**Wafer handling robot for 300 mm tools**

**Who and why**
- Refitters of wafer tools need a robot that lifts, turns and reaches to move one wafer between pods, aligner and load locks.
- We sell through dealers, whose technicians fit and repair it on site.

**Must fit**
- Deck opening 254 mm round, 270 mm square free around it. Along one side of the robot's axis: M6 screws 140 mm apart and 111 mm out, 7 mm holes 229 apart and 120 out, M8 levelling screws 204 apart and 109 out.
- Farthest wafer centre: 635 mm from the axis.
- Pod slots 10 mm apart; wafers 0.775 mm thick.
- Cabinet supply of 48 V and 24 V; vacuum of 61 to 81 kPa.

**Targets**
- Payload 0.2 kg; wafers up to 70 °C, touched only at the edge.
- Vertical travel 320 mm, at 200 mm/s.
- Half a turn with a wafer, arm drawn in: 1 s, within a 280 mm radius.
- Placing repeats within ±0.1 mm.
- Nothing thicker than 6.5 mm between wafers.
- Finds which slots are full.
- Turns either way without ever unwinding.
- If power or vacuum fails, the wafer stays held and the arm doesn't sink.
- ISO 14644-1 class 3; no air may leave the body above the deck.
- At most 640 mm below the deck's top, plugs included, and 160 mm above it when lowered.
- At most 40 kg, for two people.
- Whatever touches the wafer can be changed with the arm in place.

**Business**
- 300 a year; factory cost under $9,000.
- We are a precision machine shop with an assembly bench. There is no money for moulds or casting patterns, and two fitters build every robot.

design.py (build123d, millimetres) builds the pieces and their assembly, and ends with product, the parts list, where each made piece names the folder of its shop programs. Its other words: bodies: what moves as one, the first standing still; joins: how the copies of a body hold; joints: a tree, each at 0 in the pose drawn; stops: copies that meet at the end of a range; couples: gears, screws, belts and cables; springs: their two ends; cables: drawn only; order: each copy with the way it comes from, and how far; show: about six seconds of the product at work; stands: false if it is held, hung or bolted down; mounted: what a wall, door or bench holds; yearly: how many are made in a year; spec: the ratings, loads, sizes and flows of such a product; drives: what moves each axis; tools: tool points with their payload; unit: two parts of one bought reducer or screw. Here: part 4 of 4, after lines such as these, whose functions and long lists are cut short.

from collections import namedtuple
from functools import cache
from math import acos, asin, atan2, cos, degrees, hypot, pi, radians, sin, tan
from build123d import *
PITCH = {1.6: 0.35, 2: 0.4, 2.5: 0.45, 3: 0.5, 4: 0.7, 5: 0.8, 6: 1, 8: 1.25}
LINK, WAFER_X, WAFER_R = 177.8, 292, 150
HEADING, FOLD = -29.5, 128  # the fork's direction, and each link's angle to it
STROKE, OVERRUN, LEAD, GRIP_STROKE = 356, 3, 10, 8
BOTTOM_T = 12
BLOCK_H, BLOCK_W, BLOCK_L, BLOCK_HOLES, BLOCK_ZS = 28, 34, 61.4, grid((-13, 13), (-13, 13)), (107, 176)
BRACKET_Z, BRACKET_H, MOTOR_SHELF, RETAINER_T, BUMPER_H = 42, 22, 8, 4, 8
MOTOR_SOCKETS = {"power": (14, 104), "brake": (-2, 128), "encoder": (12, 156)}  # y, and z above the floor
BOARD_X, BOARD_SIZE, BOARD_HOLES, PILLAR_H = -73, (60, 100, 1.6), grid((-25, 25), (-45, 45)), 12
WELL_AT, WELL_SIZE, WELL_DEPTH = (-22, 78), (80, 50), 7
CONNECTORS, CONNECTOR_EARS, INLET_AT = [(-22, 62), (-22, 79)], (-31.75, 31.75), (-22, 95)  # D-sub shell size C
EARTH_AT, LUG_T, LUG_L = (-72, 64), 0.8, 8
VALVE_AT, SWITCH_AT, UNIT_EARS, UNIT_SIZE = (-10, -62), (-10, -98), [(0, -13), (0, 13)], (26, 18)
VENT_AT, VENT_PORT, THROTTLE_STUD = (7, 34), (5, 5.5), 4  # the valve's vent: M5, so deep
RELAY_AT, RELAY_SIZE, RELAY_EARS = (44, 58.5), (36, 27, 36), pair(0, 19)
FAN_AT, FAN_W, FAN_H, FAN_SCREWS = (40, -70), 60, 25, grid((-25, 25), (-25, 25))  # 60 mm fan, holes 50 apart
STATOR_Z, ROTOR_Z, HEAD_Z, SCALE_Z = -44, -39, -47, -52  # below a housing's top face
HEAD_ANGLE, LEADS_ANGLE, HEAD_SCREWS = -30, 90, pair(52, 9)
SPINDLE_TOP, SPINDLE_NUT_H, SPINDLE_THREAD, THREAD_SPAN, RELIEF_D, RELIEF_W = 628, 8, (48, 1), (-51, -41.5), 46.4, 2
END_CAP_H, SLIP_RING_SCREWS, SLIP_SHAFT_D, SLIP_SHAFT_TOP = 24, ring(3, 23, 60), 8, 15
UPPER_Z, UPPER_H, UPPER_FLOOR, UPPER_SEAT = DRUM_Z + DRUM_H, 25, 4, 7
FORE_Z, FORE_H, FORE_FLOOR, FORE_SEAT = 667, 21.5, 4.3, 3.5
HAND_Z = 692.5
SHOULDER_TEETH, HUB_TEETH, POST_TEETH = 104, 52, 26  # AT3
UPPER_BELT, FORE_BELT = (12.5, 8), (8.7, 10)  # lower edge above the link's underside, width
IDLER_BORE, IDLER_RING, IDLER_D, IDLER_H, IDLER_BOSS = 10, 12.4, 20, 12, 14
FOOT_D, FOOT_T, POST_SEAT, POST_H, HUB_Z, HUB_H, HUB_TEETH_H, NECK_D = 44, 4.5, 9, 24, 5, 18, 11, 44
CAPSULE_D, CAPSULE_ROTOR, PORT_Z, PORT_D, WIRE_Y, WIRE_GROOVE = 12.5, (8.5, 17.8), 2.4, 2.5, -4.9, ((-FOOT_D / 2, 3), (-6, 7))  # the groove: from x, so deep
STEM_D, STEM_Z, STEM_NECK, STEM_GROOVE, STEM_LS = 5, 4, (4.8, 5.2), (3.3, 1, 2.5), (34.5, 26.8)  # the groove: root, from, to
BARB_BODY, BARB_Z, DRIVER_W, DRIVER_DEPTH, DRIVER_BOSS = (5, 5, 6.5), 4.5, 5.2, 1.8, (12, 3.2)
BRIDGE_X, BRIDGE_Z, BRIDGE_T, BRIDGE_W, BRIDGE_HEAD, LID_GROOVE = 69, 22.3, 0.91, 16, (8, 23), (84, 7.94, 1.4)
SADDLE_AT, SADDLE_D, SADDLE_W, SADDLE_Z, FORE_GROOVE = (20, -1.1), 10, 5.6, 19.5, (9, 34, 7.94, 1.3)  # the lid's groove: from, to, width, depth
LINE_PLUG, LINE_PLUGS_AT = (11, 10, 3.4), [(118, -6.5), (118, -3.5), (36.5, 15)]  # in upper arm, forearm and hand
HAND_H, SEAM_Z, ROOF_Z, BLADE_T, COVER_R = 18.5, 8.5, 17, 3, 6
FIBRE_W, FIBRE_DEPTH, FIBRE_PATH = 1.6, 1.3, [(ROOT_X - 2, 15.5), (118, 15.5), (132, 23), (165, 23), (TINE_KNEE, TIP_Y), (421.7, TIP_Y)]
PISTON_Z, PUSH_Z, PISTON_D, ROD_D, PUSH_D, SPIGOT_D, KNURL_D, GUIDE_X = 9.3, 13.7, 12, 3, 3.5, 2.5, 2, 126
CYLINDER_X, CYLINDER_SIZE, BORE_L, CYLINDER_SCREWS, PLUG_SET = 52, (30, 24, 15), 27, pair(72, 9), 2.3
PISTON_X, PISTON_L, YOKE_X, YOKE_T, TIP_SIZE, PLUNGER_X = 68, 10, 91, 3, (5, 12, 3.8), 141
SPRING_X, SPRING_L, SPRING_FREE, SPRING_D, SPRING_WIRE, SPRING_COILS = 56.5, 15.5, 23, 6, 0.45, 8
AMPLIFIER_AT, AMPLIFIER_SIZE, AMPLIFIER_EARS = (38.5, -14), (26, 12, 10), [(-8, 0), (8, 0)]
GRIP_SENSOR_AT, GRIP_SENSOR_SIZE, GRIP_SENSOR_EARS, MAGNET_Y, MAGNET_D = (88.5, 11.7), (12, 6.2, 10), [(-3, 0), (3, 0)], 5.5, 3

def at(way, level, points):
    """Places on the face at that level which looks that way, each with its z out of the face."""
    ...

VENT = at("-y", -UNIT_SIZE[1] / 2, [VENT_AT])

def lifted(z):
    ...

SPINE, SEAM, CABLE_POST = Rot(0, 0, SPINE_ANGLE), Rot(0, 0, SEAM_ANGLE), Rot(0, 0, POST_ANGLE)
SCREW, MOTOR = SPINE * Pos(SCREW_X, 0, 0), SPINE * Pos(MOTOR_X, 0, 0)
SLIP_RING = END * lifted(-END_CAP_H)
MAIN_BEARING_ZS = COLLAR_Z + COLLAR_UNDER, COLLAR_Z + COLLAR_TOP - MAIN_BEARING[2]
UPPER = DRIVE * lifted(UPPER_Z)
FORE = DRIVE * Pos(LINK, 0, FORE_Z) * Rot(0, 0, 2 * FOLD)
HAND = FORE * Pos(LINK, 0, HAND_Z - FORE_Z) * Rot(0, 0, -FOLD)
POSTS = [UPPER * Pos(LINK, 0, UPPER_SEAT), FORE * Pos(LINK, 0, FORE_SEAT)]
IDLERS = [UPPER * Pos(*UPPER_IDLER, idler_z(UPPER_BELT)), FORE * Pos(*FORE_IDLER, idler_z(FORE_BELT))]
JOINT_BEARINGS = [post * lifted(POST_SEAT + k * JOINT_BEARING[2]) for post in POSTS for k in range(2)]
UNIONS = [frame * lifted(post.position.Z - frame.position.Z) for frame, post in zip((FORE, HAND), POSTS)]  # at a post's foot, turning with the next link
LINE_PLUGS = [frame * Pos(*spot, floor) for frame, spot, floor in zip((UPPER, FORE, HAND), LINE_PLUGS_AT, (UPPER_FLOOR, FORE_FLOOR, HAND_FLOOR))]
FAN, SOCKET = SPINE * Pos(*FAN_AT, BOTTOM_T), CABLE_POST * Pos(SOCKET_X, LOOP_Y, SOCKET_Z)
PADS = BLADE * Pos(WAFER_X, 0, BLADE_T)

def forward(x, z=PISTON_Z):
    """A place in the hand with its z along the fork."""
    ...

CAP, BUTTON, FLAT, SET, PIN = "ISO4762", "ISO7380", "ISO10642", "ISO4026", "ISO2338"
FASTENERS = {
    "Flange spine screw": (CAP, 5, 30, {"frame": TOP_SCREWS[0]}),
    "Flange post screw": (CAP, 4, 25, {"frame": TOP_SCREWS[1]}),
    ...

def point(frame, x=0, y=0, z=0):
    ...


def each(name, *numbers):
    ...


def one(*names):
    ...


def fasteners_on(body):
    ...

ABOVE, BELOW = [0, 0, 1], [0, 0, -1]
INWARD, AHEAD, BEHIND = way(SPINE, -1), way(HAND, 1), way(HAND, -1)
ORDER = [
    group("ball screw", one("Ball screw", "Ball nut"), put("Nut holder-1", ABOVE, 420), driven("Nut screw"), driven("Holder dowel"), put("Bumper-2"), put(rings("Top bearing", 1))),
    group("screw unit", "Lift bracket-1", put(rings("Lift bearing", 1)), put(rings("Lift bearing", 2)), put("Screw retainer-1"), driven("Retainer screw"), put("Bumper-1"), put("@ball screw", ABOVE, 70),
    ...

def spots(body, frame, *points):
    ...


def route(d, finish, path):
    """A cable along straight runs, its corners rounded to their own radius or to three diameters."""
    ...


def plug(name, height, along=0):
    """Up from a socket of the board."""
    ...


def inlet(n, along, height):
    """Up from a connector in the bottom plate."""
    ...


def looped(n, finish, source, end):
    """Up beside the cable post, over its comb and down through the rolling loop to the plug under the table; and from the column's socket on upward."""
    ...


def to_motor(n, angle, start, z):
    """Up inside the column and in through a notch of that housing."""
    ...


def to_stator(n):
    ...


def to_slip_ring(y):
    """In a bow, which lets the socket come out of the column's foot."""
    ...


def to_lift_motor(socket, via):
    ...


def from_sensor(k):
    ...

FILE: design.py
def from_fan(finish, across):
    """One of its three wires: 24 V, 0 V and the pulses."""
    run = [(-56, -39, 55), (-25, -42, 34), (-5, -46, 34), (FAN_AT[0] - FAN_W / 2, -52, 34)]
    return route(1.2, finish, plug("fan", 55, across) + spots("frame", SPINE, *[(x, y + across, z) for x, y, z in run]))


def fibre(side, start):
    """Potted in its channel; its side-view end looks across the tips."""
    z = SEAM_Z + FIBRE_DEPTH / 2
    return route(1, "black plastic", spots("hand", HAND, *start, (62, side * FIBRE_PATH[0][1], z), *[(x, side * y, z) for x, y in FIBRE_PATH[1:]]))


def at_plug(k, side, across=0):
    """An end of a link's plug."""
    return spots(("upper arm", "forearm", "hand")[k], LINE_PLUGS[k], (side * LINE_PLUG[0] / 2, across, LINE_PLUG[2] / 2))


def to_post(k):
    """From a link's plug through the groove in the post's foot to its slip ring."""
    body, lead_out = ("upper arm", "forearm")[k], ((10, 25)[k], 0, LINE_PLUG[2] / 2)
    return at_plug(k, 1) + spots(body, LINE_PLUGS[k], lead_out) + spots(body, POSTS[k], (-30, WIRE_Y, 1.9), (0, WIRE_Y, 1.9), (0, WIRE_Y, POST_SEAT))


def from_union(k, *points):
    """From the barb on a joint's union into the next link."""
    body, frame = (("forearm", FORE), ("hand", HAND))[k]
    return spots(body, UNIONS[k], (BARB_BODY[0] / 2 + 5, 0, STEM_Z + STEM_LS[k] + BARB_Z)) + spots(body, frame, *points)


MOTOR_LEAD, SIGNAL_LEAD, TUBE = "orange rubber", "grey rubber", "blue plastic"
SHAFT_TOP, OVER_BRIDGE, OVER_SADDLE = SLIP_RING.position.Z + SLIP_SHAFT_TOP - UPPER_Z, BRIDGE_Z + BRIDGE_T, SADDLE_Z + 1.5
FORE_PORT, WRIST_BARB = FORE_SEAT + PORT_Z, FORE_Z + FORE_SEAT + STEM_Z + STEM_LS[1] + BARB_Z - HAND_Z
BARB_END, CAPSULE_TOP, LEAD_R = LINK - FOOT_D / 2 - 5, STEM_Z + STEM_NECK[1] + CAPSULE_ROTOR[1], 3.6

# Supply rails, all from the controller's cabinet, through the two connectors under the bottom plate:
#   48 V, three servo drives. Each phase has two bridged contacts in the power connector, each for one core of 0.5 mm2. The lift motor (6 A, 18 A peak for under a second) takes two cores a phase.
#     Shoulder and elbow motor (3.8 A, 10 A peak) take one, and the other goes to the braking relay. Earth goes to a toothed lug on the bottom plate, and in each cable to the motor's iron.
#   24 V, 2 A, fused on the board: vacuum valve (0.07 A, Q2), exhaust fan (0.12 A, its pulses watched), three light barriers, vacuum switch, fibre amplifier, grip sensor.
#   24 V through the stop circuit's two contacts, 1 A, fused on the board: the braking relay's coil (0.07 A) and the lift brake (0.35 A).
#     Both coils freewheel only through an 18 V clamp, so the brake's current is gone in 20 ms, whether the contacts open or Q1.
#     Q1 is a second switch in the brake's return; the controller reads it back and tests it at each start.
#   5 V, 1 A, made on the board: the lift motor's encoder and the two read heads, all absolute (BiSS), so that pose and commutation are known at power-up without a move.
# Encoders and sensors reach the controller's inputs through the board and the signal connector.
# The stop is of category 1: the drives ramp all axes to rest along their path in 0.15 s. The two-channel circuit then cuts the arm's drives and its 24 V, and the lift's drive
# 0.1 s later, when the brake has closed under it. The valve vents, and the spring keeps the wafer clamped.
# A supply failure makes the same stop: the cabinet's mains monitor starts it, and its 24 V and 48 V are buffered for 0.5 s.
# The swing's speed is limited by reach, from 360 deg/s folded (0.05 kg m2) to 120 deg/s at full reach (0.25 kg m2), so the ramp asks 3.5 N m at most of the motors' 8.
# The arm has no brake. Once it is at rest the relay shorts both its motors, whose drag of 0.4 N m s keeps it from drifting; only if a drive itself fails does the arm coast
# against that drag: a swing by 25 degrees folded and 45 at full reach, a radial move as far as its end.
# The loop's six lines are bonded into one flat band of high-flex grade. It rolls at 33 mm, over eight diameters, and both its ends are clamped and plugged.
# The hand's cable carries 24 V, 0 V, the beam's signal, the plunger's position with its own return, and the fork's earth, which ends at the amplifier's screws.
# It and the vacuum cross shoulder, elbow and wrist by a slip ring and a union on each axis, so that nothing twists and all three joints are endless.
CABLES = [
    *looped(0, TUBE, spots("frame", SPINE, (SWITCH_AT[0] - 7, SWITCH_AT[1], BOTTOM_T + 29), (SWITCH_AT[0] - 7, SWITCH_AT[1], 58)), to_slip_ring(0)),
    *looped(1, SIGNAL_LEAD, plug("hand", 50), to_slip_ring(10)),
    *looped(2, MOTOR_LEAD, inlet(0, -3, 86) + spots("frame", SPINE, (-44, 36, 86), (-44, -30, 86)), to_stator(1)),
    *looped(3, SIGNAL_LEAD, plug("elbow encoder", 52), to_motor(1, HEAD_ANGLE, 57, HEAD_Z - 7)),
    *looped(4, MOTOR_LEAD, inlet(0, -10, 80) + spots("frame", SPINE, (-70, 25, 80)), to_stator(0)),
    *looped(5, SIGNAL_LEAD, plug("shoulder encoder", 60), to_motor(0, HEAD_ANGLE, 57, HEAD_Z - 7)),
    route(6, MOTOR_LEAD, inlet(0, 5, MOTOR_SOCKETS["power"][1]) + to_lift_motor("power", (-55, 46, MOTOR_SOCKETS["power"][1]))),
    route(3, SIGNAL_LEAD, plug("lift brake", 45) + to_lift_motor("brake", (-55, MOTOR_SOCKETS["brake"][0], 62))),
    route(4, SIGNAL_LEAD, plug("lift encoder", 45) + spots("frame", SPINE, (-50, 30, 110)) + to_lift_motor("encoder", (-55, 22, 135))),
    *[route(3.5, MOTOR_LEAD, inlet(0, along, z) + spots("frame", SPINE, (RELAY_AT[0] - RELAY_SIZE[0] / 2, CONNECTORS[0][1], z))) for along, z in ((14, 42), (22, 34))],
    route(2, SIGNAL_LEAD, plug("relay", 40) + spots("frame", SPINE, (-60, -10, 40), (-60, 43, 40), (-38, 43, 30), (10, 48, 30), (RELAY_AT[0] - RELAY_SIZE[0] / 2, 48, 30))),
    route(3, "red rubber", inlet(0, -17, 52) + spots("frame", SPINE, (-93, 55, 52)) + plug("supply", 52)[::-1]),
    route(7, SIGNAL_LEAD, inlet(1, -12, 64) + plug("controller", 64)[::-1]),
    *[route(2, SIGNAL_LEAD, from_sensor(k)) for k in range(3)],
    route(2, SIGNAL_LEAD, plug("valve", 45) + spots("frame", SPINE, (-44, VALVE_AT[1], 45), (VALVE_AT[0] - 13, VALVE_AT[1], 45))),
    route(2, SIGNAL_LEAD, plug("vacuum switch", 42) + spots("frame", SPINE, (-36, -80, 30), (-36, SWITCH_AT[1], 30), (SWITCH_AT[0] - 13, SWITCH_AT[1], 30))),
    *[from_fan(finish, across) for finish, across in (("red rubber", -1.3), ("black rubber", 0), ("yellow rubber", 1.3))],
    route(4, TUBE, spots("frame", SPINE, (*INLET_AT, BOTTOM_T + 9), (*INLET_AT, 93), (-39, 45, 93), (-39, -40, 93), (VALVE_AT[0] + 7, VALVE_AT[1], 90), (VALVE_AT[0] + 7, VALVE_AT[1], BOTTOM_T + 47))),
    route(4, TUBE, spots("frame", SPINE, (VALVE_AT[0] - 7, VALVE_AT[1], BOTTOM_T + 47), (VALVE_AT[0] - 7, VALVE_AT[1], 75), (SWITCH_AT[0] + 7, SWITCH_AT[1], 75), (SWITCH_AT[0] + 7, SWITCH_AT[1], BOTTOM_T + 29))),
    route(3, TUBE, spots("upper arm", UPPER, (-1.5, 1.5, SHAFT_TOP), (-1.5, 1.5, OVER_BRIDGE + 1.5), (80, 1.5, OVER_BRIDGE + 1.5), (115, 1.5, UPPER_SEAT + PORT_Z), (135, 0, UPPER_SEAT + PORT_Z),
                         (BARB_END, 0, UPPER_SEAT + PORT_Z))),
    route(3, TUBE, from_union(0, (32, 0, OVER_SADDLE), (56, -1, FORE_PORT), (90, -1, FORE_PORT), (106, 4, FORE_PORT), (128, 4, FORE_PORT), (142, 0, FORE_PORT), (BARB_END, 0, FORE_PORT))),
    route(3, TUBE, from_union(1, (18, 0, WRIST_BARB), (32, 0, PISTON_Z), (CYLINDER_X - 9, 0, PISTON_Z))),
    route(2, SIGNAL_LEAD, spots("upper arm", UPPER, (-1.5, -2, SHAFT_TOP), (-1.5, -2, OVER_BRIDGE + 1), (78, -2, OVER_BRIDGE + 1), (105, LINE_PLUGS_AT[0][1], UPPER_FLOOR + 1.7)) + at_plug(0, -1)),
    route(2, SIGNAL_LEAD, to_post(0)),
    route(2, SIGNAL_LEAD, spots("forearm", UNIONS[0], (0, -LEAD_R, CAPSULE_TOP)) + spots("forearm", FORE, (0, -LEAD_R, SADDLE_Z + 0.7), (7, -LEAD_R, SADDLE_Z + 0.7), (13, -2.7, SADDLE_Z + 1),
                                                                                         (32, -2.7, SADDLE_Z + 1), (56, -5, FORE_FLOOR + 1.7), (90, -5, FORE_FLOOR + 1.7)) + at_plug(1, -1)),
    route(2, SIGNAL_LEAD, to_post(1)),
    route(2, SIGNAL_LEAD, spots("hand", UNIONS[1], (0, LEAD_R, CAPSULE_TOP)) + spots("hand", HAND, (0, LEAD_R, 12), (14, 7.5, 12), (23, LINE_PLUGS_AT[2][1], 9.5), (28, LINE_PLUGS_AT[2][1], 3.5)) + at_plug(2, -1)),
    route(1.5, SIGNAL_LEAD, at_plug(2, 1, -3) + spots("hand", HAND, (46.5, 12, 3.5), (46.5, AMPLIFIER_AT[1] + AMPLIFIER_SIZE[1] / 2, 3.5))),
    route(1.5, SIGNAL_LEAD, at_plug(2, 1, 2) + spots("hand", HAND, (60, 17, 3.5), (72, 13.5, 3.5), (GRIP_SENSOR_AT[0] - GRIP_SENSOR_SIZE[0] / 2, 13.5, 3.5))),
    fibre(-1, [(AMPLIFIER_AT[0] + AMPLIFIER_SIZE[0] / 2, -FIBRE_PATH[0][1], SEAM_Z + FIBRE_DEPTH / 2)]),
    fibre(1, [(48.5, AMPLIFIER_AT[1] + AMPLIFIER_SIZE[1] / 2, 5.3), (48.5, FIBRE_PATH[0][1], 5.3, 8)]),
    route(2.5, "#9ac032 rubber", inlet(0, -24, 42) + spots("frame", SPINE * Pos(*EARTH_AT, BOTTOM_T), (-LUG_L, 0, 30), (-LUG_L, 0, 9))),
]

ALUMINIUM, STAINLESS = "aluminium 6061-T6", "stainless steel 303"
BLACK, CLEAR, IVORY = "#1f2124 anodised aluminium", "#dcdcd6 anodised aluminium", "#f3ecd6 plastic"
MADE = {
    (ALUMINIUM, BLACK): ["Flange", "Bottom plate", "Column", "Column collar", "Drum", "Upper arm", "Upper arm lid", "Forearm", "Forearm lid", "Motor housing", "End cap"],
    (ALUMINIUM, CLEAR): ["Wrist housing", "Wrist cover", "Blade clamp"],
    (ALUMINIUM, "#b9b584 anodised aluminium"): ["Fork"],
    (ALUMINIUM, "aluminium"): ["Spine", "Seam post", "Cable post", "Lift bracket", "Motor nut bar", "Screw retainer", "Top block", "Carriage plate", "Nut holder", "Table", "Socket shelf", "Bearing ring",
                               "Scale hub", "Shoulder pulley", "Joint hub", "Post pulley", "Cylinder", "Cylinder plug", "Yoke", "Comb bar"],
    ("brass C360", "brass"): ["Piston"],
    ("aluminium 5052-H32", BLACK): ["Data plate"],
    (STAINLESS, "stainless steel"): ["Screw collar", "Outer spacer", "Inner spacer", "Outer spindle", "Inner spindle", "Spindle nut", "Post", "Post cap", "Eccentric", "Piston rod", "Push rod",
                                     "Elbow union stem", "Wrist union stem"],
    ("stainless steel 304", "polished stainless steel"): ["Shell"],
    ("stainless steel 304", "stainless steel"): ["Flag", "Grip spring", "Line tube", "Line bridge"],
    ("acetal (POM)", IVORY): ["Left tip pad", "Right tip pad", "Rear pad"],
    ("PTFE", IVORY): ["Plunger tip"],  # the wafer's edge slides across it until both tip pads bear
    ("acetal (POM)", "white plastic"): ["Post comb", "Carriage comb"],
    ("FR4", "green"): ["Interconnect board"],
}


def bought(name, finish, grams, material="steel", **more):
    return {"bought": name, "finish": finish, "material": material, "grams": grams, **more}


def thread(d, start, end, male=False, pitch=None):
    return {"male": male, "d": d, "pitch": pitch or PITCH[d], "from": list(start), "to": list(end)}


def threads(places, d, depth):
    return [thread(d, point(place), point(place, z=-depth)) for place in places]


def pillar_threads(height, stud_length):
    return [thread(3, (0, 0, 0), (0, 0, -stud_length), True), thread(3, (0, 0, height), (0, 0, height - min(height - 1, 7)))]


LIFT_MOTOR, ARM_MOTOR = "servo motor 60 mm frame 48 V 200 W 0.64 N m with absolute multi-turn encoder and 24 V spring brake", "frameless torque motor 94 x 26, 48 V, 3 N m, 8 N m peak at 10 A"
BALL_SCREW, SLIP_UNIT = "ball screw SFU1610, 16 x 10 with flanged nut, ends machined", "slip ring 6 x 2 A with rotary union for one vacuum line"
MAIN_PAIR, JOINT_PAIR = [f"angular contact ball bearing {size}, matched for a preloaded back-to-back pair" for size in ("71810, 50 x 65 x 7", "71804, 20 x 32 x 7")]
CAPSULE, EXHAUST = "through-bore capsule slip ring 6 x 1 A, 12.5 outside, bore 5", "axial fan 60 x 60 x 25, 24 V 3 W, 14 l/s, with tachometer"
COLUMN_CONNECTOR = "keyed modular connector with screw flanges: 8 contacts 10 A, 24 signal contacts, one air line"
PULLEY_THREAD = threads(at("-x", -11, [(0, 16)]), 3, 5.5)
PIECES = {
    **{name: {"folder": name.lower().replace(" ", "_"), "material": material, "finish": finish} for (material, finish), names in MADE.items() for name in names},
    **{name: {"bought": f"{standard} {'' if standard == PIN else 'M'}{d}x{length}", "finish": "stainless steel"} for name, (standard, d, length, _) in FASTENERS.items()},
    **{f"{name} {side}": {"bought": f"BEARING {size}"} for name, size in (("Lift bearing", 6001), ("Top bearing", 6800), ("Spindle bearing", 6805)) for side in ("inner", "outer")},
    **{f"{name} idler {part}": bought(f"idler roller {IDLER_BORE} x {IDLER_D} x {IDLER_H} with ball bearing, flanged for a belt of {width} mm", "steel", grams)
       for name, (_, width) in (("Elbow", UPPER_BELT), ("Wrist", FORE_BELT)) for part, grams in (("inner", 4), ("roller", 16))},
    "Pad screw": bought("countersunk socket screw M1.6 x 4", "stainless steel", 0.1, threads=[thread(1.6, (0, 0, -0.8), (0, 0, -4), True)]),
    "Main bearing inner": bought(MAIN_PAIR, "steel", 20),
    "Main bearing outer": bought(MAIN_PAIR, "steel", 31),
    "Joint bearing inner": bought(JOINT_PAIR, "steel", 7),
    "Joint bearing outer": bought(JOINT_PAIR, "steel", 11),
    "Wave spring": bought("wave spring for a 37 mm bearing, one turn, free height 3.8, 100 N at 2", "steel", 0.9),
    "Rail": bought("linear guide rail HGR15 x 500", "steel", 725),
    "Guide block": bought("linear guide block HGH15CA", "steel", 180, threads=threads(at("-x", -BLOCK_H, BLOCK_HOLES), 4, 5)),
    "Ball screw": bought(BALL_SCREW, "steel", 720, threads=[thread(12, (0, 0, 35), (0, 0, 45), True, 1)]),
    "Ball nut": bought(BALL_SCREW, "steel", 250),
    "Lock nut": {"bought": "ISO4035 M12x1"},
    "Bumper": bought("rubber bumper ring 17 x 25 x 8", "black rubber", 2.5, "rubber"),
    "Lift motor": bought(LIFT_MOTOR, "black paint", 1280, "aluminium"),
    "Lift motor shaft": bought(LIFT_MOTOR, "steel", 64),
    "Motor pulley": bought("timing pulley AT5, 16 teeth, flanged, bore 11 with keyway", "aluminium", 16, "aluminium", threads=PULLEY_THREAD),
    "Screw pulley": bought("timing pulley AT5, 24 teeth, without flanges, bore 10 with keyway", "aluminium", 38, "aluminium", threads=PULLEY_THREAD),
    "Motor key": bought("parallel key DIN 6885 A 4 x 4 x 14", "steel", 1.7),
    "Screw key": bought("parallel key DIN 6885 A 3 x 3 x 14", "steel", 0.9),
    "Lift belt": bought("timing belt 10 AT5 300, steel-corded polyurethane", "#c9c4b0 rubber", 10, "rubber"),
    "Elbow belt": bought("timing belt 8 AT3 600, steel-corded polyurethane", "#c9c4b0 rubber", 11, "rubber"),
    "Wrist belt": bought("timing belt 10 AT3 477, steel-corded polyurethane", "#c9c4b0 rubber", 11, "rubber"),
    "Stator": bought(ARM_MOTOR, "copper", 680),
    "Rotor": bought(ARM_MOTOR, "steel", 230),
    "Ring scale": bought("absolute glass ring scale 48 x 76", "clear", 10, "glass"),
    "Read head": bought("absolute optical read head, 22 bit, BiSS, 5 V", "black plastic", 8, "plastic"),  # one count is 0.001 mm at full reach
    "Slip ring": bought(SLIP_UNIT, "aluminium", 110, "aluminium"),
    "Slip ring rotor": bought(SLIP_UNIT, "steel", 25),
    "Joint slip ring": bought(CAPSULE, "black plastic", 2, "plastic"),
    "Joint slip ring rotor": bought(CAPSULE, "brass", 1.5, "plastic"),
    "Union seal": {"bought": "ORING 3.2x1"},  # FKM, with vacuum grease
    "Union barb": bought("elbow barb M3 with sealed thread, for 3 x 2 mm tube", "brass", 1.6, "brass", threads=[thread(3, (0, 0, 0), (0, 0, -3), True)]),
    "Post barb": bought("press-in barb, shank 2.5, for 3 x 2 mm tube", "brass", 0.2, "brass"),
    "Line plug": bought("keyed in-line plug and socket, 6 poles at 1.25 mm", "white plastic", 0.5, "plastic"),
    "Column socket": bought(COLUMN_CONNECTOR, "grey plastic", 25, "plastic"),
    "Column plug": bought(COLUMN_CONNECTOR, "grey plastic", 25, "plastic"),
    "Braking relay": bought("flange relay, four break contacts 10 A, coil 24 V 1.6 W", "grey plastic", 70, "plastic"),
    "Exhaust fan": bought(EXHAUST, "black plastic", 45, "plastic"),
    "Fan impeller": bought(EXHAUST, "black plastic", 20, "plastic"),
    # It tells open (-8), on a wafer (-3.8) and empty (0) apart; any other reading is a wafer that sits badly
    "Grip sensor": bought("analogue magnetic position sensor, 10 mm range, 24 V 15 mA", "black plastic", 2, "plastic", threads=threads(at("-z", 0, GRIP_SENSOR_EARS), 2, 5)),
    "Grip magnet": {"bought": "MAGNET 3x3"},
    "Lift sensor": bought("slotted light barrier 24 V 15 mA", "black plastic", 3, "plastic"),
    "Fibre amplifier": bought("fibre sensor amplifier 24 V 30 mA", "black plastic", 6, "plastic", threads=threads(at("-z", 0, AMPLIFIER_EARS), 2, 5)),
    "Vacuum valve": bought("3/2 solenoid valve for vacuum 24 V 1.5 W", "grey plastic", 55, "plastic", threads=threads(VENT, *VENT_PORT)),
    # It meters the air that lets the spring close the grip: set to 0.4 l/min, which with the piston's leak brings the plunger to the wafer at 30 mm/s
    "Vent throttle": bought("needle throttle M5 with sintered filter and lock nut, 0 to 2 l/min", "brass", 4, "brass", threads=[thread(VENT_PORT[0], (0, 0, 0), (0, 0, -THROTTLE_STUD), True)]),
    "Vacuum switch": bought("in-line vacuum switch 24 V 20 mA", "blue plastic", 20, "plastic"),  # the line's pressure works it, at a point that its maker sets
    "Vacuum inlet": bought("bulkhead barb M5, both ends for 4 x 2.5 mm tube", "brass", 2, "brass", threads=[thread(5, (0, 0, 0), (0, 0, WELL_DEPTH - BOTTOM_T), True)]),
    "Hose barb": bought("hose barb M3 with sealed thread, for 3 x 2 mm tube", "brass", 0.6, "brass", threads=[thread(3, (0, 0, 0), (0, 0, -3), True)]),
    "Power connector": bought("D-sub plug DC-37, machined contacts 7.5 A", "zinc steel", 18),
    "Signal connector": bought("D-sub socket DC-37", "zinc steel", 18),
    "Earth lug": bought("toothed ring terminal M4, angled", "brass", 0.8, "brass"),
    "Jack post": bought("D-sub jack post M3", "brass", 0.9, "brass", threads=pillar_threads(5, 5)),
    "Board pillar": bought("hexagon spacer M3 x 12, male and female", "brass", 2, "brass", threads=pillar_threads(PILLAR_H, 6)),
    "Plug seal": {"bought": "ORING 10x1"},
    "Rear cushion": {"bought": "ORING 8x1"},  # the two cushions only end the stroke, and seal nothing
    "Front cushion": {"bought": "ORING 3x1"},
}
PIECES["Outer spindle"]["threads"] = [thread(SPINDLE_THREAD[0], *[(0, 0, z) for z in THREAD_SPAN], True, SPINDLE_THREAD[1])]
PIECES["Spindle nut"]["threads"] = [thread(SPINDLE_THREAD[0], (0, 0, 0), (0, 0, SPINDLE_NUT_H), False, SPINDLE_THREAD[1])]

BODIES = {
    "frame": ["Comb bar-1"],
    "fan": ["Fan impeller-1"],
    "lift screw": one("Ball screw", "Screw collar", "Lock nut", "Screw key", "Screw pulley", "Top bearing inner") + each("Lift bearing inner", 1, 2),
    "lift rotor": one("Lift motor shaft", "Motor key", "Motor pulley"),
    "carriage": one("Carriage plate", "Nut holder", "Ball nut", "Flag", "Table", "Carriage comb", "Socket shelf", "Column socket", "Column plug", "Column", "Column collar", "Outer spacer", "Bearing ring",
                    "End cap", "Slip ring")
    + each("Guide block", 1, 2, 3, 4) + [copy for name in ("Main bearing outer", "Motor housing", "Stator", "Read head") for copy in each(name, 1, 2)] + ["Spindle bearing outer-2", "Comb bar-2"],
    "upper arm": one("Upper arm", "Upper arm lid", "Drum", "Outer spindle", "Inner spacer", "Spindle nut", "Rotor", "Scale hub", "Ring scale", "Spindle bearing outer", "Wave spring", "Elbow belt", "Post",
                     "Post pulley", "Post barb", "Joint slip ring", "Line plug", "Line bridge", "Line tube", "Slip ring rotor", "Eccentric", "Elbow idler inner")
    + each("Main bearing inner", 1, 2) + each("Joint bearing inner", 1, 2),
    "inner spindle": one("Inner spindle", "Shoulder pulley") + ["Rotor-2", "Scale hub-2", "Ring scale-2"] + each("Spindle bearing inner", 1, 2),
    "elbow idler": ["Elbow idler roller-1"],
    "forearm": one("Forearm", "Forearm lid", "Joint hub", "Wrist belt", "Wrist idler inner", "Elbow union stem", "Union seal", "Union barb", "Joint slip ring rotor", "Post cap")
    + ["Post-2", "Post barb-2", "Joint slip ring-2", "Line plug-2", "Eccentric-2"] + each("Joint bearing outer", 1, 2) + each("Joint bearing inner", 3, 4),
    "wrist idler": ["Wrist idler roller-1"],
    "hand": one("Wrist housing", "Wrist cover", "Blade clamp", "Fork", "Left tip pad", "Right tip pad", "Fibre amplifier", "Grip sensor", "Cylinder", "Cylinder plug", "Hose barb", "Plug seal", "Rear cushion",
                "Grip spring", "Wrist union stem") + ["Joint hub-2", "Union seal-2", "Union barb-2", "Joint slip ring rotor-2", "Line plug-3"] + each("Rear pad", 1, 2) + each("Joint bearing outer", 3, 4),
    "plunger": one("Piston", "Piston rod", "Yoke", "Grip magnet", "Push rod", "Plunger tip", "Front cushion"),
}
DOWEL_SEATS = {"Top dowel": ["Spine-1", "Spine-1", "Seam post-1", "Cable post-1"], "Bottom dowel": ["Spine-1", "Spine-1", "Seam post-1", "Cable post-1"], "Holder dowel": ["Nut holder-1"] * 2,
               "Table dowel": ["Carriage plate-1"] * 2, "Pulley dowel": ["Inner spindle-1"], "Drum dowel": ["Outer spindle-1", "Drum-1"], "Hub dowel": ["Joint hub-1"], "Fork dowel": ["Blade clamp-1"] * 2,
               "Rotor pin": one("Outer spindle", "Inner spindle")}


def hinge(name, on, moves, frame, **more):
    return {"name": name, "type": "hinge", "on": on, "moves": moves, "at": point(frame), "axis": ABOVE, **more}


def pose(turn, fold):
    """The joints for a fork turned by so much, with the links at that angle to it."""
    return {"shoulder": turn + FOLD - fold, "elbow": 2 * (fold - FOLD)}


product = {
    "name": "300 mm wafer handling robot",
    "yearly": 300,
    "pieces": PIECES,
    "bodies": {body: copies + fasteners_on(body) for body, copies in BODIES.items()},
    "joins": [
        *[[pin, seat, "press"] for name, seats in DOWEL_SEATS.items() for pin, seat in zip(each(name), seats)],
        *[[f"{a}-{n}", f"{b}-{n}", "glue"] for a, b in (("Stator", "Motor housing"), ("Ring scale", "Scale hub"), ("Joint slip ring", "Post")) for n in (1, 2)],
        ["Joint slip ring rotor-1", "Elbow union stem-1", "glue"], ["Joint slip ring rotor-2", "Wrist union stem-1", "glue"], ["Line tube-1", "Slip ring rotor-1", "glue"],
        *[[plug, link, "glue"] for plug, link in zip(each("Line plug", 1, 2, 3), one("Upper arm", "Forearm", "Wrist housing"))],
        ["Data plate-1", "Flange-1", "glue"], ["Bumper-1", "Screw retainer-1", "glue"], ["Bumper-2", "Top block-1", "glue"], ["Grip magnet-1", "Yoke-1", "glue"],
        *[[pin, "Post pulley-1", "glue"] for pin in each("Post pulley dowel")],
        ["Top bearing inner-1", "Ball screw-1", "press"], *[[copy, "Inner spindle-1", "press"] for copy in each("Spindle bearing inner", 1, 2)], ["Spindle bearing outer-2", "End cap-1", "press"],
        *[[f"Post barb-{n}", f"Post-{n}", "press"] for n in (1, 2)],
        *[[f"Joint bearing outer-{n}", f"Joint hub-{(n + 1) // 2}", "press"] for n in (1, 2, 3, 4)],
        ["Piston rod-1", "Piston-1", "press"], ["Piston rod-1", "Yoke-1", "press"], ["Push rod-1", "Yoke-1", "press"], ["Push rod-1", "Plunger tip-1", "press"],
    ],
    "joints": [
        {"name": "lift", "type": "slide", "on": "frame", "moves": "carriage", "at": [0, 0, sum(BLOCK_ZS) / 2], "axis": ABOVE, "range": [-OVERRUN, STROKE + OVERRUN]},
        hinge("lift screw", "frame", "lift screw", SCREW * lifted(BRACKET_Z + BRACKET_H - 8)),
        hinge("lift rotor", "frame", "lift rotor", MOTOR * lifted(BRACKET_Z + MOTOR_SHELF)),
        hinge("fan", "frame", "fan", FAN * lifted(FAN_H / 2)),
        hinge("shoulder", "carriage", "upper arm", lifted(sum(MAIN_BEARING_ZS) / 2)),
        hinge("inner spindle", "upper arm", "inner spindle", lifted(SPINDLE_TOP - 3.5)),
        hinge("elbow", "upper arm", "forearm", JOINT_BEARINGS[1]),
        hinge("wrist", "forearm", "hand", JOINT_BEARINGS[3]),
        hinge("elbow idler", "upper arm", "elbow idler", IDLERS[0] * lifted(IDLER_H / 2)),
        hinge("wrist idler", "forearm", "wrist idler", IDLERS[1] * lifted(IDLER_H / 2)),
        {"name": "grip", "type": "slide", "on": "hand", "moves": "plunger", "at": point(forward(PISTON_X + PISTON_L / 2)), "axis": AHEAD, "range": [-GRIP_STROKE, 0]},
    ],
    "stops": [
        {"joint": "lift", "at": -OVERRUN, "between": ["Ball nut-1", "Bumper-1"]}, {"joint": "lift", "at": STROKE + OVERRUN, "between": ["Ball nut-1", "Bumper-2"]},
        {"joint": "grip", "at": 0, "between": ["Front cushion-1", "Cylinder-1"]}, {"joint": "grip", "at": -GRIP_STROKE, "between": ["Piston-1", "Rear cushion-1"]},
    ],
    "couples": [
        {"follows": "lift screw", "drive": "lift", "ratio": -360 / LEAD, "between": ["Ball screw-1", "Ball nut-1"], "unit": True},
        {"follows": "lift rotor", "drive": "lift screw", "between": ["Motor pulley-1", "Screw pulley-1"], "belt": "Lift belt-1"},
        {"follows": "inner spindle", "drive": "elbow", "ratio": HUB_TEETH / SHOULDER_TEETH, "between": ["Shoulder pulley-1", "Joint hub-1"], "belt": "Elbow belt-1"},
        # No belt is crossed: the wrist turns backward because the post pulley stands still, the idlers because they run on the belts' backs
        {"follows": "wrist", "drive": "elbow", "ratio": -POST_TEETH / HUB_TEETH, "between": ["Joint hub-2", "Post pulley-1"], "belt": "Wrist belt-1", "crossed": True},
        {"follows": "elbow idler", "drive": "elbow", "between": ["Elbow idler roller-1", "Joint hub-1"], "belt": "Elbow belt-1", "crossed": True},
        {"follows": "wrist idler", "drive": "wrist", "between": ["Wrist idler roller-1", "Joint hub-2"], "belt": "Wrist belt-1", "crossed": True},
    ],
    "springs": [{"copy": "Grip spring-1", "from": ["hand", point(forward(SPRING_X))], "to": ["plunger", point(forward(SPRING_X + SPRING_L))]}],

    "drives": [
        # 0.64 N m through 16 : 24 teeth and a 10 mm lead at 90 %; 3000 rpm gives 333 mm/s. The weight pulls the belt with 15 N, the peak with 148 N; its teeth bear 240 N, its cords 490 N
        {"joint": "lift", "by": ["Lift motor-1", "Lift motor shaft-1"], "rated": 540, "peak": 1600, "speed": 250, "brake": True},
        {"joint": "shoulder", "by": ["Stator-1", "Rotor-1"], "rated": 3, "peak": 8, "speed": 360, "brake": False},
        # half the motor's torque at twice its speed; the peak pulls the elbow's belt with 160 N of the 300 N that it bears, and in a stall the wrist's with 322 N of 375
        {"joint": "elbow", "by": ["Stator-2", "Rotor-2"], "rated": 1.5, "peak": 4, "speed": 720, "brake": False, "with": "shoulder"},
        # Vacuum only opens the grip: 6.9 N at 61 kPa, against 4.1 N of spring and no seal. The spring closes it as fast as the vent's throttle lets it, and leaves 3 N on the wafer
        {"joint": "grip", "by": ["Cylinder-1", "Piston-1"], "rated": 3, "peak": 6.9, "speed": 30},
    ],
    "tools": [{"on": "Fork-1", "at": point(PADS), "payload_kg": 0.2}],
    "cables": CABLES,
    "order": ORDER,
    "show": [
        {"move": {"grip": -GRIP_STROKE, **pose(0, 16)}, "seconds": 1.1},
        {"move": {"lift": 8}, "seconds": 0.2},
        {"move": {"grip": -3.8, **pose(0, FOLD)}, "seconds": 0.9},
        {"move": {"lift": 300, **pose(-130, FOLD)}, "seconds": 1.3},
        {"move": pose(-130, 25), "seconds": 0.8},
        {"move": {"grip": -GRIP_STROKE, "lift": 292}, "seconds": 0.2},
        {"move": pose(-130, FOLD), "seconds": 0.8},
        {"move": {"grip": 0, "lift": 0, **pose(0, FOLD)}, "seconds": 1.3},
    ],
    "mounted": ["Flange-1"],
    "stands": False,
    "spec": {
        "grams": 30000,
        "size": [None, None, 711],
        "volts": 48,
        "flows": [{"of": "air", "bar": 0.6, "in": point(forward(PISTON_X - 2), 4.5), "out": point(forward(CYLINDER_X - 8)), "bore": 1}],  # 0.6 bar below the room's air, which opens the grip
    },
}
